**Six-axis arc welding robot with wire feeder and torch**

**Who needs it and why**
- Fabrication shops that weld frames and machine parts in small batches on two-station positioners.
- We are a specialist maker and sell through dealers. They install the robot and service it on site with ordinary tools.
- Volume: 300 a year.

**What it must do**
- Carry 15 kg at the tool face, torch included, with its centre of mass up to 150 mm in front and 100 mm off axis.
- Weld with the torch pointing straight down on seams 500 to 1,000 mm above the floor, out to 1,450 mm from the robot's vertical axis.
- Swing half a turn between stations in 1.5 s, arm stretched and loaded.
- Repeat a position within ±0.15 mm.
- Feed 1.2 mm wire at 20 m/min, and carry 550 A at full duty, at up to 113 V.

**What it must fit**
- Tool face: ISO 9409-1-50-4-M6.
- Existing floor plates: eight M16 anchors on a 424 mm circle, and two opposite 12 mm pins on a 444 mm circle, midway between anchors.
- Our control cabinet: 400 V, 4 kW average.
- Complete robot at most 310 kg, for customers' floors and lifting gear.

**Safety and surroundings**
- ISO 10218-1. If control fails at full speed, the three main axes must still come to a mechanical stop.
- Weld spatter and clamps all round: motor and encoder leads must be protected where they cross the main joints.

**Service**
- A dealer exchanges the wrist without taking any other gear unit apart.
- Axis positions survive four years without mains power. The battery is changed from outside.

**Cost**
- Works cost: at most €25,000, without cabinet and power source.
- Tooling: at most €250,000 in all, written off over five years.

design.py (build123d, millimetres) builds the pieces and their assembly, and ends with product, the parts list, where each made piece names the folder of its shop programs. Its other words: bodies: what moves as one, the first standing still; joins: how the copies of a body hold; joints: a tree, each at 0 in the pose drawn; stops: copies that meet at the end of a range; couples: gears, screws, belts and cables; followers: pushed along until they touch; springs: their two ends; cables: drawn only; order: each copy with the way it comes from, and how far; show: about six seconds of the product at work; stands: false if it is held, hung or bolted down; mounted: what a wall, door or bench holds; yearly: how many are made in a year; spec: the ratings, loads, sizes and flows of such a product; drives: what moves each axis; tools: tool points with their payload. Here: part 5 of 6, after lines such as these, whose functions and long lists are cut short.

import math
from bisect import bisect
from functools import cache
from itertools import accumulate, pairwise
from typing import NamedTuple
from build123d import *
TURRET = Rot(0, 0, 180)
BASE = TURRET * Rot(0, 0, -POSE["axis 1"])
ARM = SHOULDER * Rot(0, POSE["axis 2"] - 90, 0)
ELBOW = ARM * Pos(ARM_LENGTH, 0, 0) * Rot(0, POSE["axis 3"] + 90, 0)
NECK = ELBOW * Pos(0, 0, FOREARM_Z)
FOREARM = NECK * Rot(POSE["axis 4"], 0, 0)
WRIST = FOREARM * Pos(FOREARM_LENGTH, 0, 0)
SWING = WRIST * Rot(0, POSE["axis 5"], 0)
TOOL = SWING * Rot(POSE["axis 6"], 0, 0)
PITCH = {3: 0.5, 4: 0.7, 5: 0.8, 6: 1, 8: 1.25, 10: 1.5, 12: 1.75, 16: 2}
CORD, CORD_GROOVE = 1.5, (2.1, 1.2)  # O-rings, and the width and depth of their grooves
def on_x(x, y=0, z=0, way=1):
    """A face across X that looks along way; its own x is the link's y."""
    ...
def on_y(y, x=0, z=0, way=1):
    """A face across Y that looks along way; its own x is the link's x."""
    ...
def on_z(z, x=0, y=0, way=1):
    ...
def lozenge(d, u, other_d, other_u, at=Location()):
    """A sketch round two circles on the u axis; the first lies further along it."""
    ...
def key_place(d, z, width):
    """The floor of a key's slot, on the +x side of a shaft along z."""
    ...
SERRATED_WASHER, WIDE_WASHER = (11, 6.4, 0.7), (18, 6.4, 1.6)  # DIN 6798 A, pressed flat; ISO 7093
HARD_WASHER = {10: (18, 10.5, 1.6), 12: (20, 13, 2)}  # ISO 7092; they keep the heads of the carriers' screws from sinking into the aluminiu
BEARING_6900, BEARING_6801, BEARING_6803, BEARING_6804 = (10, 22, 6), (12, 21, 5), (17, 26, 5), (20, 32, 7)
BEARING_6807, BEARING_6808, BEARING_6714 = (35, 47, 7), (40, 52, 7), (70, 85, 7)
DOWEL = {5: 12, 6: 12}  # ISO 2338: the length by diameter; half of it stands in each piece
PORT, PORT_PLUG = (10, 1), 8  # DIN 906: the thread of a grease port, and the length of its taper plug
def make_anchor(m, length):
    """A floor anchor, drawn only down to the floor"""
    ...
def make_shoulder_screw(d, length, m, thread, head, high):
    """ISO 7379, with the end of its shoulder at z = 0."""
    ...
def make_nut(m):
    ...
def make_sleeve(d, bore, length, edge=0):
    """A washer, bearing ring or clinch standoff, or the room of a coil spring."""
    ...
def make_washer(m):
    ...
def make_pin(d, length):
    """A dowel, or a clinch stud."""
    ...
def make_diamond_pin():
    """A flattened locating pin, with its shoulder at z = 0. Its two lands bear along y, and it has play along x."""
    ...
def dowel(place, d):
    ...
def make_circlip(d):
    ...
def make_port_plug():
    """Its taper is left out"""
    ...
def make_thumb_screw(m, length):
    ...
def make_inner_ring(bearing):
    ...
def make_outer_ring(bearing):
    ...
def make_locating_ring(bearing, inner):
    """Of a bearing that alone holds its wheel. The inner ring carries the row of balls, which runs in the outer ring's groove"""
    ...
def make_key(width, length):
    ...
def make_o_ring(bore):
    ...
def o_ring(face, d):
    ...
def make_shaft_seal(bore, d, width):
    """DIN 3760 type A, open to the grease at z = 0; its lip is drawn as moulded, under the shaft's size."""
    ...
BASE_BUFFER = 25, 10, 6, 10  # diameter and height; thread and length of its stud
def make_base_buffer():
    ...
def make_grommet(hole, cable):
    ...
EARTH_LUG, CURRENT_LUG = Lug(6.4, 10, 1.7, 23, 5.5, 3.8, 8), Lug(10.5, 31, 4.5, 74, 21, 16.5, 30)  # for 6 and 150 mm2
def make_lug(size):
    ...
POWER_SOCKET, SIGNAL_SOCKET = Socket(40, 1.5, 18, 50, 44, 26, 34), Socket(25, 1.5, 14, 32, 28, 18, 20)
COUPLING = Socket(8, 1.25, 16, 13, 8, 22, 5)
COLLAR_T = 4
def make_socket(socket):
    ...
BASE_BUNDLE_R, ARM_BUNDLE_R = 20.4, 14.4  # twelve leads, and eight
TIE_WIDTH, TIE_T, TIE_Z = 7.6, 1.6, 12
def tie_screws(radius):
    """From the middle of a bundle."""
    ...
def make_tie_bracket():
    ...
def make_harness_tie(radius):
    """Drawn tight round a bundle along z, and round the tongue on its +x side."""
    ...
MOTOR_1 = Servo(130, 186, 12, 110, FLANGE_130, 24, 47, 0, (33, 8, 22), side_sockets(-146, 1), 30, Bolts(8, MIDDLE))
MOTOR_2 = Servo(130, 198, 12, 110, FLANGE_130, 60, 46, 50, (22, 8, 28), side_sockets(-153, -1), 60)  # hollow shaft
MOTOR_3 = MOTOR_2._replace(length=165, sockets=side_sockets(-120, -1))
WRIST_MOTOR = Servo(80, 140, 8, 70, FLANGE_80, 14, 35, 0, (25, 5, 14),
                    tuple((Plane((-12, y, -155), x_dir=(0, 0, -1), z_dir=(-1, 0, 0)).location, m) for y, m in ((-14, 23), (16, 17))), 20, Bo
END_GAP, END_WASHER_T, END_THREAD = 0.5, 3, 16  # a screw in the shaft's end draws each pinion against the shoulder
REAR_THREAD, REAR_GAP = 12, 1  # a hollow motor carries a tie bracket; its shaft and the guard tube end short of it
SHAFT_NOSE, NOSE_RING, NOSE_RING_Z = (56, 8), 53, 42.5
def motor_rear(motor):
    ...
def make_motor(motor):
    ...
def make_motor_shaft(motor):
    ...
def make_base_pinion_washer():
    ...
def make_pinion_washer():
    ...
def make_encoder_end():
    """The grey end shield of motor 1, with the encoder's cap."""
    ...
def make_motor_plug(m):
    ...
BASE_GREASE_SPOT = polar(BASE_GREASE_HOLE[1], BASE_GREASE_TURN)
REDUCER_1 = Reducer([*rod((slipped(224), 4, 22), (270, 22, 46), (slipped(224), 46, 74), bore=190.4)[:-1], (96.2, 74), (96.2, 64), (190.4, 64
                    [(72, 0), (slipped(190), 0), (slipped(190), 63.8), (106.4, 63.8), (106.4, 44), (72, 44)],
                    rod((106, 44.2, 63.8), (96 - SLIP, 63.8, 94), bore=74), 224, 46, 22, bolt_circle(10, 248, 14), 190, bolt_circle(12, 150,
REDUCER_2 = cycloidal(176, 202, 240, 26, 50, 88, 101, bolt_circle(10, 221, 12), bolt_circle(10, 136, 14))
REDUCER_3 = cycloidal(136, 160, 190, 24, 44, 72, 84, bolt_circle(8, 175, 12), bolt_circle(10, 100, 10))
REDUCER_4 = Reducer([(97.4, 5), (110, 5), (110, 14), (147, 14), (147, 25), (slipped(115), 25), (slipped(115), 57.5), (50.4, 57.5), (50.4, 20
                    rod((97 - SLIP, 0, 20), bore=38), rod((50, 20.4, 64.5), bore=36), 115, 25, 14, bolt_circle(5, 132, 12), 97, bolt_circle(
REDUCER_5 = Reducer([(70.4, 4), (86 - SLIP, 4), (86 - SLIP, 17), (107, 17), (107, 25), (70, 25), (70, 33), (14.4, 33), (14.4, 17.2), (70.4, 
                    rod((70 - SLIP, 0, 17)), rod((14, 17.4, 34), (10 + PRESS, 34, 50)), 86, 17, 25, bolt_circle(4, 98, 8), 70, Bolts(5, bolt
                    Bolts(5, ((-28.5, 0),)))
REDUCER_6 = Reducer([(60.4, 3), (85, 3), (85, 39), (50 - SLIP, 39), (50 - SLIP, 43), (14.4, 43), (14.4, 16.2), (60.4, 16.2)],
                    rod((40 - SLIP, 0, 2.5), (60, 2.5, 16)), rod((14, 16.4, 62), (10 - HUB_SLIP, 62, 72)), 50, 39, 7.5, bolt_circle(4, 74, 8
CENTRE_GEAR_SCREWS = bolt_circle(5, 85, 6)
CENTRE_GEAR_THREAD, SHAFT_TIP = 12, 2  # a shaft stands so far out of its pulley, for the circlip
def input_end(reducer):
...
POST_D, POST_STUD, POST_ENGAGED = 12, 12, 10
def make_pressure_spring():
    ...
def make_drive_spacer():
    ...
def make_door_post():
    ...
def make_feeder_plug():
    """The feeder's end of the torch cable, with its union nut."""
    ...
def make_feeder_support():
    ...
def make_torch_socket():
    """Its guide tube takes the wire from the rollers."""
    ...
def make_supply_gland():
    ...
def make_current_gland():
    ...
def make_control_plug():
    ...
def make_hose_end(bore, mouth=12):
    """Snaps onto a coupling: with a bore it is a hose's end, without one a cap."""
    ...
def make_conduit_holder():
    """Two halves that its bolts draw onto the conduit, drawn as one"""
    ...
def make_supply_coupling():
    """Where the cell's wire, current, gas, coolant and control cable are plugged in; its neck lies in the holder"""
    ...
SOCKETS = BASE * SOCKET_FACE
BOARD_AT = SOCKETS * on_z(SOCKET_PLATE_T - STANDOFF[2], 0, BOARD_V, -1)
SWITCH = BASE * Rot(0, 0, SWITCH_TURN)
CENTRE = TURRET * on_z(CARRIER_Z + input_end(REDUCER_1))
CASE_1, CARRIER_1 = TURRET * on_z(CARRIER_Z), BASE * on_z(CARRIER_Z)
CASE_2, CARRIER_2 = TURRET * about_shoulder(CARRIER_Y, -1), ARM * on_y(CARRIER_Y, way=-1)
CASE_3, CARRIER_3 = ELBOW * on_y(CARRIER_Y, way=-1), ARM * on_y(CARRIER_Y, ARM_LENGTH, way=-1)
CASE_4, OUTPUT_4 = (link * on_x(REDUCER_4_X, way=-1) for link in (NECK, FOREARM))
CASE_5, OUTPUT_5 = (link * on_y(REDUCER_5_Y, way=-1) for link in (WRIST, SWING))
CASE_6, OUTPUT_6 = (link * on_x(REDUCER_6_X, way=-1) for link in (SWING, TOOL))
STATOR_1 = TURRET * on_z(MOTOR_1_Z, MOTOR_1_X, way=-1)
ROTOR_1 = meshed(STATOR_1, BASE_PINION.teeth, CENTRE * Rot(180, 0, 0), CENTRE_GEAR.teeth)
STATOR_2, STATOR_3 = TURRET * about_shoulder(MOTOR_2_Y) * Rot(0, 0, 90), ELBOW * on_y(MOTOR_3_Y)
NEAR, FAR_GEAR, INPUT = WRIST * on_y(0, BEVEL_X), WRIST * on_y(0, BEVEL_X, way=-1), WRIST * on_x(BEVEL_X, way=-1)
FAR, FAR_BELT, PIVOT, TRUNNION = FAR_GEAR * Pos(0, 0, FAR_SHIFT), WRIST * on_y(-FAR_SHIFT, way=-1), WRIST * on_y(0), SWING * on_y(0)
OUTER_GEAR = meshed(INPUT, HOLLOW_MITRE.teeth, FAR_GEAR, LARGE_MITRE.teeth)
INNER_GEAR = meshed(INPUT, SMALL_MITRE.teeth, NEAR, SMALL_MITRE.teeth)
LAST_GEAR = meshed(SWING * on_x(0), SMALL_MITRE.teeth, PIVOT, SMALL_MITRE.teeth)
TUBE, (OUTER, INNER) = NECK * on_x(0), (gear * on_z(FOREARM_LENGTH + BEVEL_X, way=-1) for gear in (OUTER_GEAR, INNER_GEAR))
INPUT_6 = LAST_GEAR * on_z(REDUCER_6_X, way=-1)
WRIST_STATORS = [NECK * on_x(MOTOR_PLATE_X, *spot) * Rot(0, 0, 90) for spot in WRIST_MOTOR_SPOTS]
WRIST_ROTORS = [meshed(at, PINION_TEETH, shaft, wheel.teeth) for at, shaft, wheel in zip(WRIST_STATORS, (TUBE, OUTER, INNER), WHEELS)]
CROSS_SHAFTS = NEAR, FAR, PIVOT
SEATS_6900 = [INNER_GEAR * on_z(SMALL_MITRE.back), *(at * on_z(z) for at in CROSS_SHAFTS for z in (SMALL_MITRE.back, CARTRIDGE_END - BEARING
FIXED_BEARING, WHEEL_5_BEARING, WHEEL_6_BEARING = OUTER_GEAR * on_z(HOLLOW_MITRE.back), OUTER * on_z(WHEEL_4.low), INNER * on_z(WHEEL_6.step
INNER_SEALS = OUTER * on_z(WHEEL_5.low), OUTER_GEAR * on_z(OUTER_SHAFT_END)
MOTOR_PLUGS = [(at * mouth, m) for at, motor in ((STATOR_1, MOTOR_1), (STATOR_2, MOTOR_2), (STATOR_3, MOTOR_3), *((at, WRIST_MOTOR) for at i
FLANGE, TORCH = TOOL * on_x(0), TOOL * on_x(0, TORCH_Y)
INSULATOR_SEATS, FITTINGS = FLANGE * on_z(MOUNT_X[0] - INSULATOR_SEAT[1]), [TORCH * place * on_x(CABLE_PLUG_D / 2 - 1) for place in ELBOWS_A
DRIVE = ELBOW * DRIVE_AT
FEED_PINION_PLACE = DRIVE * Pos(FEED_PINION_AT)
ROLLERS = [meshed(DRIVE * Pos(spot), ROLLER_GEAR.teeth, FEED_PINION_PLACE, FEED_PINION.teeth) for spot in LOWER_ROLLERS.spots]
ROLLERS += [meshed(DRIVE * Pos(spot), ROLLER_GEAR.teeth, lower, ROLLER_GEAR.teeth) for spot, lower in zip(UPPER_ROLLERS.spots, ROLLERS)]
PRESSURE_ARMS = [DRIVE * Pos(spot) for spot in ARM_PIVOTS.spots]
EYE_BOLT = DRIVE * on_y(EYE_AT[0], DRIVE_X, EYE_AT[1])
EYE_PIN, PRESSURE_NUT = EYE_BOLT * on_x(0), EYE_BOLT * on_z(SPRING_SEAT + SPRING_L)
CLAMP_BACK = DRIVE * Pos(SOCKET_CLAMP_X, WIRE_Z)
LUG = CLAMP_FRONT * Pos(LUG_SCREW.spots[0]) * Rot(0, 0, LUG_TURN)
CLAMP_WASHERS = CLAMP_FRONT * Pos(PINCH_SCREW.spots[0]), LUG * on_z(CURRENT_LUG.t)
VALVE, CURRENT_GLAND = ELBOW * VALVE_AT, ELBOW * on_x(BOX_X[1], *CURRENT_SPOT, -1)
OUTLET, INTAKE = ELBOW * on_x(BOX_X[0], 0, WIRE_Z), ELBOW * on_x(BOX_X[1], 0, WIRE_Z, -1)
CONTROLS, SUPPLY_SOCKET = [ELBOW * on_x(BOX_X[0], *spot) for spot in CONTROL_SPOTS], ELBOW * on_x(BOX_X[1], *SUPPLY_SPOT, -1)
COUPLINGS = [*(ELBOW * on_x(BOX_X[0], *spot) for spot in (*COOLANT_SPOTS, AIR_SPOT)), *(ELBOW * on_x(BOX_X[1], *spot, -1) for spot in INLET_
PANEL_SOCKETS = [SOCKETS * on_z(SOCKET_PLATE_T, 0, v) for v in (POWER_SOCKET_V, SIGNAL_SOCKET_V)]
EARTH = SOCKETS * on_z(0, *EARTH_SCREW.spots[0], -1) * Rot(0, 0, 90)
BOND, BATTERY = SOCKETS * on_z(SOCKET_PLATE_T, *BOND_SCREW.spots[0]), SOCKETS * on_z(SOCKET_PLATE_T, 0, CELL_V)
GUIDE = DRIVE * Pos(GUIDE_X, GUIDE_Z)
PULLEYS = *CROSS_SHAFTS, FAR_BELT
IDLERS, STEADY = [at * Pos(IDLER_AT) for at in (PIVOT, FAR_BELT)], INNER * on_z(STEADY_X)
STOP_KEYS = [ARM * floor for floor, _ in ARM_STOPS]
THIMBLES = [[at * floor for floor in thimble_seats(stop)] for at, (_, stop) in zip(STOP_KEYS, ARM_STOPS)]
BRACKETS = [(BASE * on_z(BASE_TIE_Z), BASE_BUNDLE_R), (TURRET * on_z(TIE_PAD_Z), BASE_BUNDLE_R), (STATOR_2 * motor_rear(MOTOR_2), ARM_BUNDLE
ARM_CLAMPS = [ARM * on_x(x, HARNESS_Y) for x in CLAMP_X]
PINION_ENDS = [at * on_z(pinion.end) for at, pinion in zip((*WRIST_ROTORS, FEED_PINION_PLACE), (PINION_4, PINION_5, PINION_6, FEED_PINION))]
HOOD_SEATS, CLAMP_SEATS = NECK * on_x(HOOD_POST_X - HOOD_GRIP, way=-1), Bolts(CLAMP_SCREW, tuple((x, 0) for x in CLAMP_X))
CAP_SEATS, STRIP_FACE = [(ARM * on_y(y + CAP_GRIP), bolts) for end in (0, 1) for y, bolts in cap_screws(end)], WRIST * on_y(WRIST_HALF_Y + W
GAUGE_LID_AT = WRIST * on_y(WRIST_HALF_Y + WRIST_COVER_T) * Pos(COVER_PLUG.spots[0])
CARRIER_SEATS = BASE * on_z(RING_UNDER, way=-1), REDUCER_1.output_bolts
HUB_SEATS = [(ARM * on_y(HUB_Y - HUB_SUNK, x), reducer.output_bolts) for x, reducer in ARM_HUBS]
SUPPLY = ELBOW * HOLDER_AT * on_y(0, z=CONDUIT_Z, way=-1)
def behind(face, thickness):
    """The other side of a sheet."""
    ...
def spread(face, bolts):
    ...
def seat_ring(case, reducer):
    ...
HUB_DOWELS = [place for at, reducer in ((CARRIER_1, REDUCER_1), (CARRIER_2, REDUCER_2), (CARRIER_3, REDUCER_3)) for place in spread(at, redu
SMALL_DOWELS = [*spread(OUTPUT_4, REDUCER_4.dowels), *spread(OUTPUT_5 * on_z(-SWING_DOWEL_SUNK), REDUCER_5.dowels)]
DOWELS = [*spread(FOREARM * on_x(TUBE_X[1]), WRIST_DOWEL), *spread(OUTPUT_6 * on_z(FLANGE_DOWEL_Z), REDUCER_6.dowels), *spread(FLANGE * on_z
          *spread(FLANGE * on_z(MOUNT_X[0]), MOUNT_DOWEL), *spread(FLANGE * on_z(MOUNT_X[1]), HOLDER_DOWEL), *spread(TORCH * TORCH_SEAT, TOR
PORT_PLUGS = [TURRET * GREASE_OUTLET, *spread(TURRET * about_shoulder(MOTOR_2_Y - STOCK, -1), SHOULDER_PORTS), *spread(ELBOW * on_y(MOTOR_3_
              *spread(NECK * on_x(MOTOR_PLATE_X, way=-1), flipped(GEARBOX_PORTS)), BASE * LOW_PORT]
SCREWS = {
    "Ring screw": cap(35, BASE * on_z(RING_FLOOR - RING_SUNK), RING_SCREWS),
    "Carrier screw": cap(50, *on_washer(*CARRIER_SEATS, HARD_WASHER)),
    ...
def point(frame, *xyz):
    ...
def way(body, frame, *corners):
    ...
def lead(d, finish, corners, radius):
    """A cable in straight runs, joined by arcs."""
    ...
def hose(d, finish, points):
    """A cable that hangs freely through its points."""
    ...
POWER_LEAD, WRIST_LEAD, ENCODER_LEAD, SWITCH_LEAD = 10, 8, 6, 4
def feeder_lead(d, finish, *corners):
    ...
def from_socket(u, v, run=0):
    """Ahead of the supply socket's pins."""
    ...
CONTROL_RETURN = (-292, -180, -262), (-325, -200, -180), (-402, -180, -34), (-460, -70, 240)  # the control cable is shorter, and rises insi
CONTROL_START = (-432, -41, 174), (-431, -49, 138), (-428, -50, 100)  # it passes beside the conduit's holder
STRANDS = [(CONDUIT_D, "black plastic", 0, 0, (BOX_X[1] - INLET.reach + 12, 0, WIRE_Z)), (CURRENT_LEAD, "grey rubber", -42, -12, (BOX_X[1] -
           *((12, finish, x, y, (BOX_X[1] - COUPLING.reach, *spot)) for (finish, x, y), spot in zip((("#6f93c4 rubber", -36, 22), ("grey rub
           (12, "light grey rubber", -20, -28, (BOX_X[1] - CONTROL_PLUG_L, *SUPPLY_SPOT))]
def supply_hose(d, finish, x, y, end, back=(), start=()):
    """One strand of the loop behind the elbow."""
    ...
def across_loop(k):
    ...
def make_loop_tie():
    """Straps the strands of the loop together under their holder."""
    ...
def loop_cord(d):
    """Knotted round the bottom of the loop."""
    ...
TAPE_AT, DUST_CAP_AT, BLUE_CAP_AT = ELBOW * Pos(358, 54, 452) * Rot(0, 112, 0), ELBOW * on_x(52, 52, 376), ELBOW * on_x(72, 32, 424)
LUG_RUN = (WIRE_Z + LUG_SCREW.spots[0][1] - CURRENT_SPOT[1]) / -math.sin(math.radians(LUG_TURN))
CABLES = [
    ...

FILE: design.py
    hose(3, "black rubber", [*way("flange", FITTINGS[0], (0, 16, 14), (0, 26, 15)), *way("flange", TORCH, (30, -54, 214), (28, -54, 273), (18, -38, 352), (10, -24, 421), (5, -11, 449))]),
    # the supply loop behind the elbow, and the thin lead that senses the arc's voltage
    *(supply_hose(*strand) for strand in STRANDS[:-1]), supply_hose(*STRANDS[-1], CONTROL_RETURN, CONTROL_START), loop_cord(3),
    hose(5, "#6fb4dc rubber", way("elbow", ELBOW, (-410, -36, 178), (-402, -50, 160), (-394, -56, 100), (-378, -60, 48), (-331, -60, 3), (-292, -60, -40), (-262, -60, -87), (-240, -60, -151),
                                  (-248, -60, -204), (-280, -60, -232), (-299, -66, -266))),
    # inside the feeder
    feeder_lead(WIRE_D, "copper", (BOX_X[1] - COLLAR_T, 0, WIRE_Z), (DRIVE_X + ROLLER_DX + 14, 0, WIRE_Z)),
    *(feeder_lead(8, finish, (BOX_X[1] + COUPLING.tail, *spot), (BOX_X[0] - COUPLING.tail, *spot)) for finish, spot in zip(("blue rubber", "red rubber"), COOLANT_SPOTS)),
    lead(8, "black rubber", [*way("elbow", ELBOW, (BOX_X[1] + COUPLING.tail, *INLET_SPOTS[2]), (-190, *INLET_SPOTS[2])), *way("elbow", VALVE, (0, 36, 14), (0, 18, 14))], 24),
    lead(8, "black rubber", [*way("elbow", VALVE, (0, -18, 14), (0, -40, 14)), *way("elbow", ELBOW, (2, 0, 470), (2, 0, WIRE_Z - STEM_D / 2))], 24),
    lead(CURRENT_LEAD, "grey rubber", [*way("elbow", CURRENT_GLAND, (0, 0, CURRENT_INLET.reach - 12)), *way("elbow", LUG, (LUG_RUN, *CURRENT_LUG.mouth[1:]), CURRENT_LUG.mouth)], 3 * CURRENT_LEAD),
    # from the supply socket: to the feed motor, to the gas valve, and to the two control sockets
    feeder_lead(6, "grey rubber", from_socket(5, -5), from_socket(5, -5, 24), (-240, 52, 514), (DRIVE_X - 128, 52, 514)),
    lead(5, "grey rubber", [*way("elbow", ELBOW, from_socket(-5, -5), from_socket(-5, -5, 16), (-255, 30, 440)), *way("elbow", VALVE, (0, 90, 42), (0, 13, 42))], 15),
    *(feeder_lead(6, "grey rubber", from_socket(u, 5), from_socket(u, 5, run), (bend, y, z), (BOX_X[0] - SIGNAL_SOCKET.tail, y, z)) for (y, z), u, run, bend in zip(CONTROL_SPOTS, (-5, 5), (266, 292), (10, 18))),
    # the wire in the torch; its steel liner is left out
    lead(WIRE_D, "copper", way("flange", TORCH, (0, 0, CURRENT_TUBE_X[0]), (0, 0, TORCH_END + 12)), 0),
]


def make_tape():
    """Holds the two control leads together."""
    with BuildPart() as tape:
        extrude(lozenge(17, 6, 17, -6, Rot(0, 0, 60)), amount=20, both=True)
        extrude(lozenge(15, 6, 15, -6, Rot(0, 0, 60)), amount=20, both=True, mode=Mode.SUBTRACT)
    return tape.part


if __name__ == "__main__":
    assembly = Compound(children=[
        # base
        BASE * make_pedestal(),  # Pedestal-1
        *[place * make_washer(FLOOR_BOLTS.m) for place in spread(BASE * on_z(FLOOR_BOSS_Z), FLOOR_BOLTS)],  # Floor washer
        *[place * make_anchor(FLOOR_BOLTS.m, ANCHOR_Z) for place in spread(BASE * on_z(ANCHOR_Z), FLOOR_BOLTS)],  # Floor bolt
        BASE * make_base_ring(),  # Base ring-1
        BASE * on_z(RING_UNDER - BASE_TUBE_FLANGE[1]) * make_base_tube(),  # Base tube-1
        o_ring(BASE * on_z(RING_UNDER, way=-1), BASE_TUBE[0]),  # Base tube ring-1
        o_ring(BASE * on_z(CARRIER_Z, *BASE_GREASE_SPOT), PORT_RING),  # Port ring-1
        SOCKETS * make_socket_plate(),  # Socket plate-1
        EARTH * make_lug(EARTH_LUG),  # Earth terminal-1
        EARTH * on_z(EARTH_LUG.t) * make_nut(EARTH_SCREW.m),  # Earth nut-1
        BOND * make_sleeve(*SERRATED_WASHER),  # Serrated washer-1
        BATTERY * make_cell_holder(),  # Cell holder-1
        BATTERY * on_z(CELL_HOLDER.reach - CELL[1]) * make_backup_cell(),  # Backup cell-1
        BATTERY * make_cell_cap(),  # Cell cap-1
        *[behind(place, t) * make_nut(CELL_HOLDER.m) for place, t in ((BATTERY, SOCKET_PLATE_T), (CURRENT_GLAND, BOX_T))],  # Nut M32
        PANEL_SOCKETS[0] * make_socket(POWER_SOCKET),  # Power socket-1
        PANEL_SOCKETS[1] * make_socket(SIGNAL_SOCKET),  # Signal socket-1
        *[place * make_socket(SIGNAL_SOCKET) for place in CONTROLS],  # Control socket
        SUPPLY_SOCKET * make_socket(SIGNAL_SOCKET),  # Supply socket-1
        *[behind(place, t) * make_nut(POWER_SOCKET.m) for place, t in ((PANEL_SOCKETS[0], SOCKET_PLATE_T), (OUTLET, BOX_T), (INTAKE, BOX_T))],  # Nut M40
        *[behind(place, t) * make_nut(SIGNAL_SOCKET.m) for place, t in zip((PANEL_SOCKETS[1], *CONTROLS, SUPPLY_SOCKET), (SOCKET_PLATE_T, BOX_T, BOX_T, BOX_T))],  # Nut M25
        *[place * make_sleeve(*STANDOFF) for place in spread(BOARD_AT * on_z(-STANDOFF[2]), BOARD_SCREWS)],  # Standoff
        BOARD_AT * make_battery_board(),  # Battery board-1
        SWITCH * make_switch_bracket(),  # Switch bracket-1
        SWITCH * on_z(SWITCH_Z, SWITCH_R) * make_reference_switch(),  # Reference switch-1
        *[SWITCH * face * make_nut(12) for face in (on_z(BRACKET_Z + BRACKET_T, SWITCH_R), on_z(BRACKET_Z, SWITCH_R, way=-1))],  # Switch nut
        BASE * SWITCH_POCKET * Pos(SWITCH_LEAD_HOLE[1][0]) * make_grommet(SWITCH_LEAD_HOLE[0], SWITCH_LEAD),  # Grommet-1
        BASE * make_stop_block(),  # Stop block-1
        *[BASE * on_y(side * STOP_BLOCK_T / 2, *STOP_BUFFER_AT, side) * make_base_buffer() for side in (1, -1)],  # Base buffer
        # harness ties, dowels and grease plugs of all axes
        *[place * make_base_post() for place in spread(BASE * on_z(RING_UNDER), tie_screws(BASE_BUNDLE_R))],  # Base post
        *[place * Pos(radius, 0) * make_tie_bracket() for place, radius in BRACKETS],  # Tie bracket
        *[place * on_z(TIE_Z) * make_harness_tie(radius) for place, radius in BRACKETS[:2]],  # Base tie
        *[place * on_z(TIE_Z) * make_harness_tie(radius) for place, radius in BRACKETS[2:]],  # Arm tie
        *[place * make_harness_tie(ARM_BUNDLE_R) for place in ARM_CLAMPS],  # Arm tie
        *[place * make_diamond_pin() for place in HUB_DOWELS],  # Hub dowel
        *[place * make_sleeve(*HARD_WASHER[REDUCER_1.output_bolts.m]) for place in spread(*CARRIER_SEATS)],  # Carrier washer
        *[place * make_sleeve(*HARD_WASHER[bolts.m]) for face, bolts in HUB_SEATS for place in spread(face, bolts)],  # Hub washer
        *[dowel(place, REDUCER_4.dowels.m) for place in SMALL_DOWELS],  # Small dowel
        *[dowel(place, TOOL_DOWEL.m) for place in DOWELS],  # Dowel
        *[place * make_port_plug() for place in PORT_PLUGS],  # Port plug
        # axis 1
        TURRET * make_turret(),  # Turret-1
        CASE_1 * make_reducer_case(REDUCER_1),  # Reducer 1 case-1
        CARRIER_1 * make_reducer_output(REDUCER_1),  # Reducer 1 carrier-1
        CASE_1 * make_reducer_input(REDUCER_1),  # Reducer 1 input-1
        seat_ring(CASE_1, REDUCER_1),  # Reducer 1 ring-1
        TURRET * on_z(DECK_Z) * make_shaft_seal(*BASE_SEAL),  # Base seal-1
        CENTRE * make_centre_gear(),  # Centre gear-1
        STATOR_1 * make_motor(MOTOR_1),  # Motor 1-1
        STATOR_1 * make_encoder_end(),  # Motor 1 encoder-1
        ROTOR_1 * make_motor_shaft(MOTOR_1),  # Motor 1 shaft-1
        ROTOR_1 * make_gear(BASE_PINION),  # Base pinion-1
        ROTOR_1 * on_z(BASE_PINION.end) * make_base_pinion_washer(),  # Base pinion washer-1
        *[o_ring(place, MOTOR_1.pilot) for place in (STATOR_1, STATOR_2, STATOR_3)],  # Motor ring
        *[place * on_z(NOSE_RING_Z) * make_o_ring(NOSE_RING) for place in (STATOR_2, STATOR_3)],  # Nose ring
        *[place * make_motor_plug(m) for place, m in MOTOR_PLUGS if m == 23],  # Power plug
        *[place * make_motor_plug(m) for place, m in MOTOR_PLUGS if m == 17],  # Small plug
        TURRET * make_stop_dog(),  # Stop dog-1
        TURRET * on_z(CAM_Z, -SWITCH_R, way=-1) * make_shoulder_screw(*SWITCH_CAM),  # Switch cam-1
        TURRET * GREASE_PORT * make_sleeve(*SEALING_RING),  # Sealing ring-1
        # axis 2
        CASE_2 * make_reducer_case(REDUCER_2),  # Reducer 2 case-1
        CARRIER_2 * make_reducer_output(REDUCER_2),  # Reducer 2 carrier-1
        CASE_2 * Rot(0, 0, -90) * make_reducer_input(REDUCER_2),  # Reducer 2 input-1
        seat_ring(CASE_2, REDUCER_2),  # Reducer 2 ring-1
        CARRIER_2 * make_shoulder_tube(),  # Shoulder tube-1
        STATOR_2 * make_motor(MOTOR_2),  # Motor 2-1
        STATOR_2 * make_motor_shaft(MOTOR_2),  # Motor 2 shaft-1

        TURRET * about_shoulder(BARREL_FAR_Y, -1) * make_shoulder_motor_cover(),  # Shoulder motor cover-1
        ARM * make_lower_arm(),  # Lower arm-1
        STOP_KEYS[0] * make_shoulder_stop(),  # Shoulder stop-1
        STOP_KEYS[1] * make_elbow_stop(),  # Elbow stop-1
        *[place * make_shoulder_buffer() for place in THIMBLES[0]],  # Shoulder buffer
        *[place * make_elbow_buffer() for place in THIMBLES[1]],  # Elbow buffer
        ARM * make_shoulder_cap(),  # Shoulder cap-1
        ARM * make_elbow_cap(),  # Elbow cap-1
        *[place * make_washer(bolts.m) for face, bolts in CAP_SEATS for place in spread(face, bolts)],  # Cap washer
        ARM * on_y(PANEL_Y) * make_shoulder_panel(),  # Shoulder panel-1
        ARM * on_y(PANEL_Y) * make_elbow_panel(),  # Elbow panel-1
        *[place * Rot(90, 0, 0) * make_harness_clamp() for place in ARM_CLAMPS],  # Harness clamp
        *[place * make_washer(CLAMP_SCREW) for place in spread(ARM * on_y(PANEL_Y + PANEL_T), CLAMP_SEATS)],  # Clamp washer
        # axis 3
        ELBOW * make_elbow_housing(),  # Elbow housing-1
        CASE_3 * make_reducer_case(REDUCER_3),  # Reducer 3 case-1
        CARRIER_3 * make_reducer_output(REDUCER_3),  # Reducer 3 carrier-1
        CASE_3 * make_reducer_input(REDUCER_3),  # Reducer 3 input-1
        seat_ring(CASE_3, REDUCER_3),  # Reducer 3 ring-1
        CARRIER_3 * make_elbow_tube(),  # Elbow tube-1
        STATOR_3 * make_motor(MOTOR_3),  # Motor 3-1
        STATOR_3 * make_motor_shaft(MOTOR_3),  # Motor 3 shaft-1
        ELBOW * on_y(ELBOW_FAR_Y, way=-1) * make_elbow_motor_cover(),  # Elbow motor cover-1
        # the wrist drives
        NECK * on_x(MOTOR_PLATE_X) * make_motor_plate(),  # Motor plate-1
        *[place * make_motor(WRIST_MOTOR) for place in WRIST_STATORS],  # Wrist motor
        *[place * make_motor_shaft(WRIST_MOTOR) for place in WRIST_ROTORS],  # Wrist motor shaft
        *[o_ring(place, WRIST_MOTOR.pilot) for place in WRIST_STATORS],  # Wrist motor ring
        WRIST_ROTORS[0] * make_gear(PINION_4),  # Pinion 4-1
        WRIST_ROTORS[1] * make_gear(PINION_5),  # Pinion 5-1
        WRIST_ROTORS[2] * make_gear(PINION_6),  # Pinion 6-1
        *[place * make_pinion_washer() for place in PINION_ENDS],  # Pinion washer
        TUBE * make_wheel_4(),  # Wheel 4-1
        OUTER * make_gear(WHEEL_5),  # Wheel 5-1
        INNER * make_gear(WHEEL_6),  # Wheel 6-1
        TUBE * make_drive_tube(),  # Drive tube-1
        OUTER * make_outer_shaft(),  # Outer shaft-1
        INNER * make_inner_shaft(),  # Inner shaft-1
        OUTER * make_front_shaft(),  # Front shaft-1
        STEADY * make_inner_ring(BEARING_6801),  # Steady bearing inner-1
        STEADY * make_outer_ring(BEARING_6801),  # Steady bearing outer-1
        TUBE * on_z(TUBE_SEAL_X) * make_shaft_seal(*TUBE_SEAL),  # Tube seal-1
        TUBE * on_z(OUTER_SEAL_X) * make_shaft_seal(*OUTER_SEAL),  # Outer seal-1
        *[place * make_shaft_seal(*INNER_SEAL) for place in INNER_SEALS],  # Inner seal
        INPUT * on_z(INPUT_SEAL_Z) * make_shaft_seal(*INPUT_SEAL),  # Input seal-1
        *[place * on_z(CROSS_SEAL_Z) * make_shaft_seal(*CROSS_SEAL) for place in CROSS_SHAFTS],  # Cross seal
        *[TUBE * key_place(d, x, 4) * make_key(4, 10) for x, d in DRIVE_TUBE_KEYS],  # Key 4
        *[OUTER * key_place(BEARING_6804[0], x, 4) * make_key(4, 10) for x in OUTER_KEYS],  # Key 4
        *[INNER * key_place(BEARING_6900[0], x, 3) * make_key(3, 8) for x in INNER_KEYS],  # Key 3
        TUBE * on_z(GEARBOX_X[1]) * make_inner_ring(BEARING_6808),  # Tube bearing inner-1
        TUBE * on_z(GEARBOX_X[1]) * make_outer_ring(BEARING_6808),  # Tube bearing outer-1
        WHEEL_5_BEARING * make_locating_ring(BEARING_6807, True),  # Wheel 5 bearing inner-1
        WHEEL_5_BEARING * make_locating_ring(BEARING_6807, False),  # Wheel 5 bearing outer-1
        WHEEL_6_BEARING * make_locating_ring(BEARING_6803, True),  # Wheel 6 bearing inner-1
        WHEEL_6_BEARING * make_locating_ring(BEARING_6803, False),  # Wheel 6 bearing outer-1
        FIXED_BEARING * make_inner_ring(BEARING_6804),  # Bearing 6804 inner-1
        FIXED_BEARING * make_outer_ring(BEARING_6804),  # Bearing 6804 outer-1
        *[place * make_inner_ring(BEARING_6900) for place in SEATS_6900],  # Bearing 6900 inner
        *[place * make_outer_ring(BEARING_6900) for place in SEATS_6900],  # Bearing 6900 outer
        *[place * make_hood_post() for place in spread(NECK * on_x(MOTOR_PLATE_X), HOOD_POSTS)],  # Hood post
        ELBOW * make_motor_hood(),  # Motor hood-1
        *[place * make_washer(HOOD_POSTS.m) for place in spread(HOOD_SEATS, flipped(HOOD_POSTS))],  # Hood washer
        # axis 4
        CASE_4 * make_reducer_case(REDUCER_4),  # Reducer 4 case-1
        OUTPUT_4 * make_reducer_output(REDUCER_4),  # Reducer 4 output-1
        CASE_4 * make_reducer_input(REDUCER_4),  # Reducer 4 input-1
        seat_ring(CASE_4, REDUCER_4),  # Reducer 4 ring-1
        NECK * on_x(NECK_X) * make_neck_ring(),  # Neck ring-1
        FOREARM * make_forearm_tube(),  # Forearm tube-1
        # axis 5
        WRIST * make_wrist_housing(),  # Wrist housing-1
        INPUT * make_input_cartridge(),  # Input cartridge-1
        NEAR * make_near_cartridge(),  # Near cartridge-1
        FAR * make_far_cartridge(),  # Far cartridge-1
        OUTER_GEAR * make_mitre_gear(HOLLOW_MITRE),  # Hollow mitre gear-1
        FAR_GEAR * make_mitre_gear(LARGE_MITRE),  # Large mitre gear-1
        *[place * make_mitre_gear(SMALL_MITRE) for place in (INNER_GEAR, NEAR, PIVOT, LAST_GEAR)],  # Mitre gear
        *[place * make_cross_shaft() for place in CROSS_SHAFTS],  # Cross shaft
        *[place * key_place(BEARING_6900[0], z, 3) * make_key(3, 8) for place in CROSS_SHAFTS for z in CROSS_KEYS],  # Key 3
        *[place * make_pulley() for place in PULLEYS],  # Pulley
        *[place * make_belt() for place in (PIVOT, FAR_BELT)],  # Belt
        *[place * on_z(PULLEY_END) * make_circlip(BEARING_6900[0]) for place in PULLEYS],  # Circlip 10
        IDLERS[0] * make_near_eccentric(),  # Near eccentric-1
        IDLERS[1] * make_far_eccentric(),  # Far eccentric-1
        *[place * on_z(IDLER_Z[0]) * make_inner_ring(IDLER) for place in IDLERS],  # Idler inner
        *[place * on_z(IDLER_Z[0]) * make_outer_ring(IDLER) for place in IDLERS],  # Idler outer
        CASE_5 * make_reducer_case(REDUCER_5),  # Reducer 5 case-1
        OUTPUT_5 * make_reducer_output(REDUCER_5),  # Reducer 5 output-1
        CASE_5 * make_reducer_input(REDUCER_5),  # Reducer 5 input-1
        SWING * make_swing_body(),  # Swing body-1
        TRUNNION * make_trunnion(),  # Trunnion-1
        TRUNNION * on_z(FORK_HALF) * make_inner_ring(BEARING_6714),  # Trunnion bearing inner-1
        TRUNNION * on_z(FORK_HALF) * make_outer_ring(BEARING_6714),  # Trunnion bearing outer-1
        WRIST * on_y(WRIST_HALF_Y) * make_wrist_cover(),  # Wrist cover-1
        WRIST * on_y(WRIST_HALF_Y + WRIST_COVER_T) * make_wrist_strip(),  # Wrist strip-1
        *[place * make_washer(STRIP_SCREWS.m) for place in spread(STRIP_FACE, STRIP_SCREWS)],  # Strip washer
        GAUGE_LID_AT * make_gauge_lid(),  # Gauge lid-1
        WRIST * on_y(FAR_CHEEK_Y, way=-1) * make_belt_cover(),  # Belt cover-1
        # axis 6
        CASE_6 * make_reducer_case(REDUCER_6),  # Reducer 6 case-1
        OUTPUT_6 * make_reducer_output(REDUCER_6),  # Reducer 6 output-1
        INPUT_6 * make_reducer_input(REDUCER_6),  # Reducer 6 input-1
        seat_ring(CASE_6, REDUCER_6),  # Reducer 6 ring-1
        FLANGE * make_tool_flange(),  # Tool flange-1
        # torch
        FLANGE * make_insulating_flange(),  # Insulating flange-1
        *[place * make_washer(TOOL_SCREWS.m) for place in spread(INSULATOR_SEATS, TOOL_SCREWS)],  # Insulator washer
        FLANGE * make_collision_mount(),  # Collision mount-1
        TOOL * make_torch_holder(),  # Torch holder-1
        TORCH * make_torch_body(),  # Torch body-1
        TORCH * make_current_tube(),  # Current tube-1
        TORCH * make_water_jacket(),  # Water jacket-1
        TORCH * make_neck_sleeve(),  # Neck sleeve-1
        TORCH * on_z(CERAMIC_X[0]) * make_ceramic_tube(),  # Ceramic tube-1
        TORCH * make_nozzle_holder(),  # Nozzle holder-1
        TORCH * on_z(SLEEVE_X + COLLAR_L, way=-1) * make_neck_nut(),  # Neck nut-1
        TORCH * on_z(CURRENT_TUBE_X[1]) * make_gas_diffuser(),  # Gas diffuser-1
        TORCH * on_z(CURRENT_TUBE_X[1] + 20) * make_contact_tip(),  # Contact tip-1
        TORCH * make_gas_nozzle(),  # Gas nozzle-1
        TORCH * make_torch_plug(),  # Torch plug-1
        TORCH * on_z(PLUG_X - COLLAR_L) * make_lock_nut(),  # Lock nut-1
        TORCH * on_z(SUPPORT_X[1], way=-1) * make_torch_support(),  # Torch support-1
        TORCH * BUTTON_AT * on_x(CABLE_PLUG_D / 2 - 4) * make_inch_button(),  # Inch button-1
        TORCH * HOSE_CLIP_AT * on_x(CABLE_PLUG_D / 2) * make_hose_clip(),  # Hose clip-1
        FITTINGS[0] * make_elbow_fitting(),  # Sensing plug-1
        FITTINGS[1] * make_elbow_fitting(),  # Air elbow-1
        # wire feeder
        ELBOW * make_feeder_plate(),  # Feeder plate-1
        ELBOW * make_supply_bracket(),  # Supply bracket-1
        *[ELBOW * Pos(0, side * RAIL_Y) * make_feeder_rail() for side in (1, -1)],  # Feeder rail
        ELBOW * make_feeder_box(),  # Feeder box-1
        *[place * make_box_rivet() for place in spread(ELBOW * on_z(TAB_Z), BOX_RIVETS)],  # Box rivet
        *[place * make_sleeve(*WIDE_WASHER) for place in spread(ELBOW * on_z(TAB_Z), BOX_FEET)],  # Box washer
        ELBOW * make_feeder_door(),  # Feeder door-1
        DRIVE * make_drive_plate(),  # Drive plate-1
        *[place * make_pin(POST_SCREWS.m, POST_STUD) for place in spread(ELBOW * on_y(BOX_HALF, way=-1), POST_SCREWS)],  # Box stud
        *[place * on_z(-DRIVE_T, way=-1) * make_drive_spacer() for place in spread(DRIVE, POST_SCREWS)],  # Drive spacer
        *[place * make_door_post() for place in spread(DRIVE, POST_SCREWS)],  # Door post
        *[place * make_thumb_screw(POST_SCREWS.m, 12) for place in spread(ELBOW * on_y(-BOX_HALF, way=-1), POST_SCREWS)],  # Door screw
        PRESSURE_ARMS[0] * make_rear_pressure_arm(),  # Rear pressure arm-1
        PRESSURE_ARMS[1] * make_front_pressure_arm(),  # Front pressure arm-1
        *[place * make_shoulder_screw(*PIVOT_SCREW) for place in PRESSURE_ARMS],  # Arm pivot
        DRIVE * make_centre_guide(),  # Centre guide-1
        EYE_PIN * on_z(-CENTRE_GUIDE[0] / 2) * make_pin(EYE[0], CENTRE_GUIDE[0]),  # Eye pin-1
        EYE_BOLT * make_eye_bolt(),  # Eye bolt-1
        EYE_BOLT * on_z(SPRING_SEAT - CUP_FLOOR_T - CUP_DROP - STOP_NUT_T) * make_stop_nut(),  # Stop nut-1
        EYE_BOLT * make_pressure_washer(),  # Pressure washer-1
        EYE_BOLT * on_z(SPRING_SEAT) * make_pressure_spring(),  # Pressure spring-1
        PRESSURE_NUT * make_pressure_nut(),  # Pressure nut-1
        *[place * make_shoulder_screw(*AXLE) for place in ROLLERS],  # Roller axle
        *[place * make_roller_gear() for place in ROLLERS],  # Roller gear
        *[place * make_feed_roller() for place in ROLLERS],  # Feed roller
        *[place * key_place(ROLLER_BORE, ROLLER_KEY_Z, 4) * make_key(4, 10) for place in ROLLERS],  # Key 4
        *[place * on_z(AXLE[1] - ROLLER_WASHER[2]) * make_sleeve(*ROLLER_WASHER) for place in ROLLERS],  # Roller washer
        GUIDE * make_wire_guide(),  # Wire guide-1
        FEED_PINION_PLACE * on_z(FEED_MOTOR_Z) * make_motor_insulator(),  # Motor insulator-1
        *[place * make_insulating_bush() for place in spread(FEED_PINION_PLACE * on_z(-BUSH_SEAT), FEED_MOTOR_SCREWS)],  # Insulating bush
        FEED_PINION_PLACE * make_feed_motor(),  # Feed motor-1
        FEED_PINION_PLACE * make_feed_motor_shaft(),  # Feed motor shaft-1
        FEED_PINION_PLACE * make_feed_pinion(),  # Feed pinion-1
        VALVE * make_gas_valve(),  # Gas valve-1
        *[behind(place, BOX_T) * make_nut(VALVE_SCREWS.m) for place in spread(VALVE, VALVE_SCREWS)],  # Nut M4
        CLAMP_BACK * make_socket_clamp(),  # Socket clamp-1
        LUG * make_lug(CURRENT_LUG),  # Current lug-1
        *[place * make_washer(LUG_SCREW.m) for place in CLAMP_WASHERS],  # Lug washer
        CURRENT_GLAND * make_current_gland(),  # Current gland-1
        OUTLET * make_torch_socket(),  # Torch socket-1
        OUTLET * make_feeder_plug(),  # Feeder plug-1
        OUTLET * on_z(CONNECTOR_END - BOX_X[0]) * make_feeder_support(),  # Feeder support-1
        INTAKE * make_supply_gland(),  # Supply gland-1
        INTAKE * on_z(COLLAR_T, way=-1) * make_wire_liner(),  # Wire liner-1
        SUPPLY_SOCKET * make_control_plug(),  # Supply plug-1
        *[place * make_control_plug() for place in CONTROLS],  # Control plug
        *[place * make_socket(COUPLING) for place in COUPLINGS],  # Coupling
        *[behind(place, BOX_T) * make_nut(COUPLING.m) for place in COUPLINGS],  # Nut M8
        COUPLINGS[0] * make_hose_end(COUPLING.bore),  # Blue hose end-1
        COUPLINGS[1] * make_hose_end(COUPLING.bore),  # Red hose end-1
        COUPLINGS[2] * make_hose_end(0, COLLAR_T + 0.5),  # Air cap-1
        DUST_CAP_AT * make_hose_end(0),  # Dust cap-1
        BLUE_CAP_AT * make_hose_end(0),  # Blue dust cap-1
        ELBOW * across_loop(1) * make_loop_tie(),  # Loop tie-1
        TAPE_AT * make_tape(),  # Tape-1
        ELBOW * HOLDER_AT * make_conduit_holder(),  # Conduit holder-1
        SUPPLY * make_supply_coupling(),  # Supply coupling-1
        *[behind(place, PLATE_T) * make_nut(HOLDER_BOLTS.m) for place in spread(ELBOW * HOLDER_AT, HOLDER_BOLTS)],  # Nut M6
        *[behind(place, PLATE_T) * make_nut(SUPPLY_BOLTS.m) for place in spread(ELBOW * on_z(FEEDER_Z), SUPPLY_BOLTS)],  # Nut M6
        # screws
        *SCREWS["Ring screw"].copies(),  # Ring screw
        *SCREWS["Carrier screw"].copies(),  # Carrier screw
        *SCREWS["Base tube screw"].copies(),  # Base tube screw
        *SCREWS["Socket plate screw"].copies(),  # Socket plate screw
        *SCREWS["Earth screw"].copies(),  # Earth screw
        *SCREWS["Bond screw"].copies(),  # Bond screw
        *SCREWS["Post screw"].copies(),  # Post screw
        *SCREWS["Tie bracket screw"].copies(),  # Tie bracket screw
        *SCREWS["Board screw"].copies(),  # Board screw
        *SCREWS["Bracket screw"].copies(),  # Bracket screw
        *SCREWS["Stop block screw"].copies(),  # Stop block screw
        *SCREWS["Reducer 1 screw"].copies(),  # Reducer 1 screw
        *SCREWS["Centre gear screw"].copies(),  # Centre gear screw

        *SCREWS["Motor 1 screw"].copies(),  # Motor 1 screw
        *SCREWS["Base pinion screw"].copies(),  # Base pinion screw
        *SCREWS["Dog screw"].copies(),  # Dog screw
        *SCREWS["Grease plug"].copies(),  # Grease plug
        *SCREWS["Reducer 2 screw"].copies(),  # Reducer 2 screw
        *SCREWS["Motor 2 screw"].copies(),  # Motor 2 screw
        *SCREWS["Shoulder cover screw"].copies(),  # Shoulder cover screw
        *SCREWS["Shoulder hub screw"].copies(),  # Shoulder hub screw
        *SCREWS["Elbow hub screw"].copies(),  # Elbow hub screw
        *SCREWS["Stop screw"].copies(),  # Stop screw
        *SCREWS["Elbow stop screw"].copies(),  # Elbow stop screw
        *SCREWS["Cap screw"].copies(),  # Cap screw
        *SCREWS["Panel screw"].copies(),  # Panel screw
        *SCREWS["Clamp screw"].copies(),  # Clamp screw
        *SCREWS["Reducer 3 screw"].copies(),  # Reducer 3 screw
        *SCREWS["Motor 3 screw"].copies(),  # Motor 3 screw
        *SCREWS["Elbow cover screw"].copies(),  # Elbow cover screw
        *SCREWS["Reducer 4 screw"].copies(),  # Reducer 4 screw
        *SCREWS["Neck ring screw"].copies(),  # Neck ring screw
        *SCREWS["Motor plate screw"].copies(),  # Motor plate screw
        *SCREWS["Wrist motor screw"].copies(),  # Wrist motor screw
        *SCREWS["Pinion 4 screw"].copies(),  # Pinion 4 screw
        *SCREWS["Pinion 5 screw"].copies(),  # Pinion 5 screw
        *SCREWS["Pinion 6 screw"].copies(),  # Pinion 6 screw
        *SCREWS["Hood screw"].copies(),  # Hood screw
        *SCREWS["Forearm screw"].copies(),  # Forearm screw
        *SCREWS["Wrist screw"].copies(),  # Wrist screw
        *SCREWS["Input cartridge screw"].copies(),  # Input cartridge screw
        *SCREWS["Near cartridge screw"].copies(),  # Near cartridge screw
        *SCREWS["Far cartridge screw"].copies(),  # Far cartridge screw
        *SCREWS["Reducer 5 screw"].copies(),  # Reducer 5 screw
        *SCREWS["Trunnion screw"].copies(),  # Trunnion screw
        *SCREWS["Reducer 6 screw"].copies(),  # Reducer 6 screw
        *SCREWS["Flange screw"].copies(),  # Flange screw
        *SCREWS["Near idler screw"].copies(),  # Near idler screw
        *SCREWS["Far idler screw"].copies(),  # Far idler screw
        *SCREWS["Small grease plug"].copies(),  # Small grease plug
        *SCREWS["Strip screw"].copies(),  # Strip screw
        *SCREWS["Wrist cover screw"].copies(),  # Wrist cover screw
        *SCREWS["Gauge plug"].copies(),  # Gauge plug
        *SCREWS["Belt cover screw"].copies(),  # Belt cover screw
        *SCREWS["Insulator screw"].copies(),  # Insulator screw
        *SCREWS["Mount screw"].copies(),  # Mount screw
        *SCREWS["Holder screw"].copies(),  # Holder screw
        *SCREWS["Torch screw"].copies(),  # Torch screw
        *SCREWS["Feeder plate screw"].copies(),  # Feeder plate screw
        *SCREWS["Rail screw"].copies(),  # Rail screw
        *SCREWS["Box screw"].copies(),  # Box screw
        *SCREWS["Supply bolt"].copies(),  # Supply bolt
        *SCREWS["Drive rod"].copies(),  # Drive rod
        *SCREWS["Feed motor screw"].copies(),  # Feed motor screw
        *SCREWS["Feed pinion screw"].copies(),  # Feed pinion screw
        *SCREWS["Guide screw"].copies(),  # Guide screw
        *SCREWS["Centre guide screw"].copies(),  # Centre guide screw
        *SCREWS["Socket clamp screw"].copies(),  # Socket clamp screw
        *SCREWS["Lug screw"].copies(),  # Lug screw
        *SCREWS["Valve screw"].copies(),  # Valve screw
        *SCREWS["Holder bolt"].copies(),  # Holder bolt
    ])


# ================================================================ the product
COUNT = {name: len(screws.places) for name, screws in SCREWS.items()} | {
    "Floor washer": 8, "Floor bolt": 8, "Control socket": 2, "Standoff": 4, "Switch nut": 2, "Harness clamp": 2, "Hood post": 3, "Feeder rail": 2, "Drive spacer": 4, "Door post": 4, "Door screw": 4,
    "Control plug": 2, "Coupling": 6, "Nut M8": 6, "Nut M6": 6, "Box rivet": 4, "Box washer": 4, "Cap washer": 6, "Strip washer": 2, "Belt": 2, "Wrist motor": 3, "Wrist motor ring": 3, "Clamp washer": 2, "Hood washer": 3, "Insulator washer": 4, "Box stud": 4,
    "Base post": 2, "Shoulder buffer": 2, "Elbow buffer": 2, "Arm pivot": 2, "Insulating bush": 3, "Nut M4": 2, "Lug washer": 2,
    "Carrier washer": len(REDUCER_1.output_bolts.spots), "Hub washer": sum(len(bolts.spots) for _, bolts in HUB_SEATS)}


def copies(names):
    """All copies of each piece in a list; "Key 3-1 2" picks some."""
    out = []
    for name in names.split(", "):
        piece, _, picked = name.partition("-")
        out += [f"{piece}-{k}" for k in picked.split() or range(1, COUNT.get(piece, 1) + 1)]
    return out


def thread(male, d, pitch, start, end, at=Location()):
    return {"male": male, "d": d, "pitch": pitch, "from": tuple(point(at, 0, 0, start)), "to": tuple(point(at, 0, 0, end))}


def tapped(face, bolts, depth):
    return [thread(False, bolts.m, PITCH[bolts.m], 0, -depth, place) for place in spread(face, bolts)]


def made(name, material, finish, **more):
    return {name: {"folder": name.lower().replace(" ", "_"), "material": material, "finish": finish, **more}}


def bought(name, sold_as, finish=None, grams=None, material=None, threads=None):
    entry = {"bought": sold_as, "finish": finish, "grams": grams, "material": material, "threads": threads}
    return {name: {word: value for word, value in entry.items() if value}}


def servo(name, sold_as, motor, grams, shaft, finish="black paint"):
    sockets = [thread(True, m, 1, 0, -10, mouth) for mouth, m in motor.sockets]
    end = motor.end_screw and tapped(on_z(motor.reach), motor.end_screw, END_THREAD)
    rear = tapped(motor_rear(motor), tie_screws(ARM_BUNDLE_R), REAR_THREAD) if motor.bore else []
    return bought(name, sold_as, finish, grams - shaft, "aluminium", sockets + rear) | bought(name + " shaft", sold_as, "steel", shaft, "steel", end)


def reducer_unit(name, output, sold_as, reducer, grams, input_threads=None):
    """grams: of case, output and input."""
    return (bought(f"{name} case", sold_as, "steel", grams[0], "steel") | bought(f"{name} input", sold_as, "steel", grams[2], "steel", input_threads)
            | bought(f"{name} {output}", sold_as, "steel", grams[1], "steel", tapped(on_z(0, way=-1), reducer.output_bolts, reducer.thread)))


def bearing(name, sold_as, inner=None, outer=None):
    return bought(name + " inner", sold_as, "steel", inner) | bought(name + " outer", sold_as, "steel", outer)


def lip_seal(name, sizes, grams):
    return bought(name, "rotary shaft seal {} x {} x {}, fkm".format(*sizes), "#5a3a2c rubber", grams, "rubber FKM")


def shoulder_screw(name, sizes, grams):
    d, length, m, threaded, *_ = sizes
    return bought(name, f"shoulder screw {d} x {length}, M{m}, ISO 7379, 12.9", "blackened steel", grams, "steel", [thread(True, m, PITCH[m], 0, -threaded)])


def springy(entry):
    return {name: words | {"flexible": True} for name, words in entry.items()}


def socket_threads(socket, plugged=False):
    return [thread(True, socket.m, socket.pitch, 0, -socket.tail), *[thread(True, socket.nose, 1.5, COLLAR_T, socket.reach)] * plugged]


ORANGE, GREY, DARK, BLACK = "#f47a14 paint", "#45464b paint", "#43454f plastic", "black plastic"
CAST, BAR, SHEET, GEAR_STEEL, STOP_STEEL, COVER = "aluminium A356", "aluminium 6061-T6", "aluminium 5052-H32", "alloy steel 42CrMo4", "structural steel S355", "PC-ABS V0"
POST_STUD_THREAD = [thread(True, HOOD_POSTS.m, PITCH[HOOD_POSTS.m], STUD_RELIEF, HOOD_POST_STUD)]
CELL_HOLDER_NAME = "panel holder for one C cell, M32, with screw cap and lead"
MOTOR_1_NAME = "AC servo motor 400 V, 12 N m, 4000 rpm, 130 flange, 24 V brake 18 N m, absolute encoder, shaft seal"
TORCH_END_NAME, FEEDER_END_NAME = (f"{end} end of a water-cooled torch cable, 550 A" for end in ("torch", "feeder"))
FEED_MOTOR_NAME = "worm gear motor 42 V 50 W, 260 rpm, with encoder"
PIECES = (
    made("Pedestal", "ductile iron", GREY) | made("Base ring", BAR, "#77787a paint") | made("Base tube", "steel C45", "steel") | made("Socket plate", "steel DC01", "zinc steel")
    | made("Battery board", "FR4", "green") | made("Switch bracket", "mild steel S235", "zinc steel") | made("Stop block", STOP_STEEL, "blackened steel")
    | made("Turret", CAST, ORANGE) | made("Centre gear", GEAR_STEEL, "steel") | made("Base pinion", GEAR_STEEL, "steel") | made("Stop dog", "mild steel S235", "blackened steel")
    | made("Shoulder stop", "steel C45", "blackened steel") | made("Elbow stop", "steel C45", "blackened steel") | made("Shoulder buffer", "mild steel S235", "blackened steel")
    | made("Elbow buffer", "mild steel S235", "blackened steel") | made("Tie bracket", "steel DC01", "zinc steel") | made("Base post", BAR, "aluminium", threads=POST_STUD_THREAD)
    | made("Shoulder motor cover", COVER, DARK) | made("Shoulder tube", BAR, "aluminium") | made("Lower arm", CAST, ORANGE)
    | made("Shoulder cap", COVER, DARK) | made("Elbow cap", COVER, DARK) | made("Shoulder panel", SHEET, ORANGE) | made("Elbow panel", SHEET, ORANGE) | made("Harness clamp", "acetal (POM)", BLACK)
    | made("Elbow housing", CAST, ORANGE) | made("Elbow tube", BAR, "aluminium") | made("Elbow motor cover", COVER, DARK) | made("Neck ring", SHEET, GREY)
    | made("Motor plate", BAR, "aluminium") | made("Hood post", BAR, "aluminium", threads=POST_STUD_THREAD) | made("Motor hood", COVER, DARK)
    | {name: entry for kind in ("Wheel", "Pinion") for axis in (4, 5, 6) for name, entry in made(f"{kind} {axis}", GEAR_STEEL, "steel").items()}
    | made("Base pinion washer", "steel DC01", "steel") | made("Pinion washer", "steel DC01", "steel") | made("Near eccentric", "steel C45", "steel") | made("Far eccentric", "steel C45", "steel")
    | made("Drive tube", "steel C45", "steel") | made("Outer shaft", GEAR_STEEL, "steel") | made("Front shaft", GEAR_STEEL, "steel") | made("Inner shaft", GEAR_STEEL, "steel") | made("Cross shaft", GEAR_STEEL, "steel")
    | made("Forearm tube", CAST, ORANGE) | made("Wrist housing", CAST, GREY) | made("Input cartridge", BAR, "aluminium") | made("Near cartridge", BAR, "aluminium") | made("Far cartridge", BAR, "aluminium")
    | made("Swing body", BAR, GREY) | made("Trunnion", "steel C45", "steel") | made("Wrist cover", SHEET, GREY) | made("Wrist strip", "stainless steel 304", "stainless steel")
    | made("Belt cover", COVER, DARK) | made("Tool flange", "steel C45", "blackened steel")
    | made("Insulating flange", "phenolic laminate", "#4a2f26 plastic") | made("Torch holder", BAR, "black paint")
    | made("Torch body", "phenolic laminate", BLACK, threads=[thread(True, *LOCK_THREAD, PLUG_X, TORCH_X[0] - RELIEF[0]), thread(True, *NECK_THREAD, SLEEVE_X, TORCH_X[1] + RELIEF[0])])
    | made("Current tube", "copper", "copper") | made("Water jacket", "brass C260", "brass")
    | made("Neck sleeve", "phenolic laminate", BLACK) | made("Nozzle holder", "brass C360", "brass", threads=[thread(True, *NOZZLE_THREAD, NOZZLE_HOLDER_X[1], SLEEVE_END + RELIEF[0])])
    | made("Neck nut", "brass C360", "copper", threads=[thread(False, *NECK_THREAD, NUT_REACH, COLLAR_L)]) | made("Gas nozzle", "copper", "chrome", threads=[thread(False, *NOZZLE_THREAD, SLEEVE_END, SLEEVE_END + 15)])
    | made("Supply bracket", SHEET, "#3d3e38 paint") | made("Pressure washer", "free-cutting steel 11SMnPb30", "zinc steel") | made("Gauge lid", "steel DC01", "blackened steel")
    | made("Feeder plate", SHEET, "#3d3e38 paint") | made("Feeder rail", "phenolic laminate", BLACK) | made("Feeder box", SHEET, "#56585c paint") | made("Feeder door", SHEET, "#56585c paint")
    | made("Drive plate", BAR, "aluminium") | made("Drive spacer", "phenolic laminate", BLACK) | made("Door post", "phenolic laminate", BLACK) | made("Wire guide", "brass C360", "brass")
    | made("Rear pressure arm", BAR, "aluminium") | made("Front pressure arm", BAR, "aluminium") | made("Centre guide", "brass C360", "brass") | made("Socket clamp", "brass C360", "brass")
    | made("Pressure spring", "spring steel", "steel") | made("Roller gear", "phosphor bronze", "bronze") | made("Feed pinion", "phenolic laminate", "#4a2f26 plastic") | made("Motor insulator", "phenolic laminate", "#4a2f26 plastic")
    # drives
    | servo("Motor 1", MOTOR_1_NAME, MOTOR_1, 9500, 510, "#6b6d74 paint") | bought("Motor 1 encoder", MOTOR_1_NAME, "#8d9099 paint", 600, "aluminium")
    | servo("Motor 2", "hollow-shaft AC servo motor 400 V, 14 N m, 4000 rpm, 130 flange, 24 V brake 22 N m, absolute encoder, shaft seal", MOTOR_2, 10500, 1650)
    | servo("Motor 3", "hollow-shaft AC servo motor 400 V, 7.5 N m, 4000 rpm, 130 flange, 24 V brake 12 N m, absolute encoder, shaft seal", MOTOR_3, 7500, 1430)
    | servo("Wrist motor", "AC servo motor 400 V, 1.9 N m, 5000 rpm, 80 flange, 24 V brake 3 N m, absolute encoder, shaft seal", WRIST_MOTOR, 2900, 190)
    | reducer_unit("Reducer 1", "carrier", "hollow cycloidal reducer 36.75:1, 1176 N m, with main bearings and seal", REDUCER_1, (8800, 9300, 1380), tapped(on_z(input_end(REDUCER_1)), CENTRE_GEAR_SCREWS, CENTRE_GEAR_THREAD))
    | reducer_unit("Reducer 2", "carrier", "hollow cycloidal reducer 121:1, 1380 N m, with main bearings, and seals on carrier and input", REDUCER_2, (7500, 8830, 890))
    | reducer_unit("Reducer 3", "carrier", "hollow cycloidal reducer 121:1, 740 N m, with main bearings, and seals on carrier and input", REDUCER_3, (3800, 4080, 620))
    | reducer_unit("Reducer 4", "output", "hollow strain wave reducer size 32, 50:1, 76 N m, with crossed roller bearing and seals", REDUCER_4, (1900, 900, 300))
    | reducer_unit("Reducer 5", "output", "strain wave reducer size 25, 50:1, 51 N m, with crossed roller bearing and seals", REDUCER_5, (800, 450, 29))
    | reducer_unit("Reducer 6", "output", "strain wave reducer size 20, 50:1, 33 N m, with crossed roller bearing and seals", REDUCER_6, (680, 280, 60))
    | bought("Feed motor", FEED_MOTOR_NAME, "black paint", 750, "aluminium", tapped(on_z(FEED_MOTOR_Z), FEED_MOTOR_SCREWS, 13))
    | bought("Feed motor shaft", FEED_MOTOR_NAME, "steel", 58, "steel", tapped(on_z(FEED_PINION.end - END_GAP), WRIST_MOTOR.end_screw, END_THREAD))
    | bought("Mitre gear", "mitre gear, module 1.5, 20 teeth, bore 10 with keyway, hardened", "steel", 28, "steel")
    | bought("Large mitre gear", "mitre gear, module 2, 26 teeth, bore 10 with keyway, hardened", "steel", 225, "steel")
    | bought("Hollow mitre gear", "mitre gear, module 2, 26 teeth, hardened, supplied finish-bored: 20 H6 with a keyway, and a 22 F7 recess", "steel", 175, "steel")
    | bought("Pulley", "timing pulley HTD 5M, 24 teeth, 9 mm belt, bore 10, keyway", "aluminium", 34, "aluminium")
    | bought("Belt", "timing belt HTD 340-5M-9", "black rubber", 12, "rubber")
    | bought("Feed roller", "wire feed roller 30 x 22 x 12, V groove for 1.2 mm wire, hardened", "steel", 27, "steel") | bought("Roller washer", "thrust washer AS 1024, 10 x 24 x 1", "steel", 3, "steel")
    # bearings, seals and small parts
    | bearing("Bearing 6900", "BEARING 6900") | bearing("Bearing 6804", "BEARING 6804") | bearing("Steady bearing", "BEARING 6801") | bearing("Idler", "double row ball bearing 15 x 24 x 10, sealed", 5, 9)
    | bearing("Tube bearing", "thin section ball bearing 40 x 52 x 7, sealed", 13, 20) | bearing("Trunnion bearing", "thin section ball bearing 70 x 85 x 7, sealed", 23, 50)
    | bearing("Wheel 5 bearing", "thin section ball bearing 35 x 47 x 7, open", 11, 18) | bearing("Wheel 6 bearing", "thin section ball bearing 17 x 26 x 5, open", 3, 4)
    | bought("Base seal", "rotary shaft seal 70 x 90 x 10, type A, nbr", "black rubber", 25, "rubber NBR")
    | lip_seal("Tube seal", TUBE_SEAL, 6) | lip_seal("Outer seal", OUTER_SEAL, 4) | lip_seal("Inner seal", INNER_SEAL, 0.5) | lip_seal("Input seal", INPUT_SEAL, 7) | lip_seal("Cross seal", CROSS_SEAL, 1.5)
    | {name: {"bought": f"ORING {d}x{CORD}"} for name, d in (("Reducer 1 ring", REDUCER_1.d), ("Reducer 2 ring", REDUCER_2.d), ("Reducer 3 ring", REDUCER_3.d), ("Reducer 4 ring", REDUCER_4.d),
                                                            ("Reducer 6 ring", REDUCER_6.d), ("Motor ring", MOTOR_1.pilot), ("Wrist motor ring", WRIST_MOTOR.pilot), ("Base tube ring", BASE_TUBE[0]),
                                                            ("Port ring", PORT_RING), ("Nose ring", NOSE_RING))}
    | bought("Key 3", "parallel key DIN6885 A 3 x 3 x 8, steel C45", "steel", 0.5, "steel") | bought("Key 4", "parallel key DIN6885 A 4 x 4 x 10, steel C45", "steel", 1.2, "steel")
    | bought("Base buffer", "polyurethane stop buffer {} x {}, stud M{}".format(*BASE_BUFFER), "black rubber", 8, "rubber", [thread(True, BASE_BUFFER[2], PITCH[BASE_BUFFER[2]], 0, -BASE_BUFFER[3])])
    | bought("Circlip 10", "shaft circlip DIN 471 10 x 1, groove 9.6 x 1.1", "blackened steel", 0.4, "spring steel")
    | springy({name: bought(name, f"cable tie 7.6 x {length}, nylon, 540 N", BLACK, grams, "PA6")[name] for name, length, grams in (("Base tie", 300, 2.5), ("Arm tie", 200, 2))})
    | bought("Port plug", "taper screw plug M10x1, DIN 906", "zinc steel", 3.5, "steel", [thread(True, *PORT, 0, -PORT_PLUG)])
    | bought("Serrated washer", "serrated lock washer DIN 6798 A 6.4", "zinc steel", 0.35, "steel") | bought("Insulating bush", "insulating bush for M5, 7 x 5, collar 12 x 2", BLACK, 0.3, "PA6")
    | bought("Sealing ring", "flat sealing ring DIN 7603 8 x 12 x 1, copper, for M8", "copper", 0.5, "copper") | bought("Grommet", "rubber cable plug for an 8 mm hole and a 4 mm cable", "black rubber", 0.7, "rubber")
    | bought("Clamp washer", "ISO7089 M10", "blackened steel") | bought("Hood washer", "ISO7089 M6") | bought("Insulator washer", "ISO7089 M6") | bought("Box stud", f"STUD M{POST_SCREWS.m}x{POST_STUD}")
    | {name: {"bought": f"ISO2338 {d}x{length}"} for name, d, length in (("Small dowel", 5, DOWEL[5]), ("Dowel", 6, DOWEL[6]), ("Eye pin", EYE[0], CENTRE_GUIDE[0]))}
    | bought("Hub dowel", "flattened locating pin DIN 6321 C 12 x 18, shank 6 n6, hardened", "steel", 12, "steel")
    | bought("Lug washer", "ISO7089 M10", "zinc steel") | bought("Nut M4", "ISO10511 M4") | bought("Standoff", "STANDOFF M3x10") | bought("Floor washer", "ISO7089 M16", "zinc steel")
    | bought("Floor bolt", "floor anchor M16 with hexagon head", "zinc steel", 175, "steel")
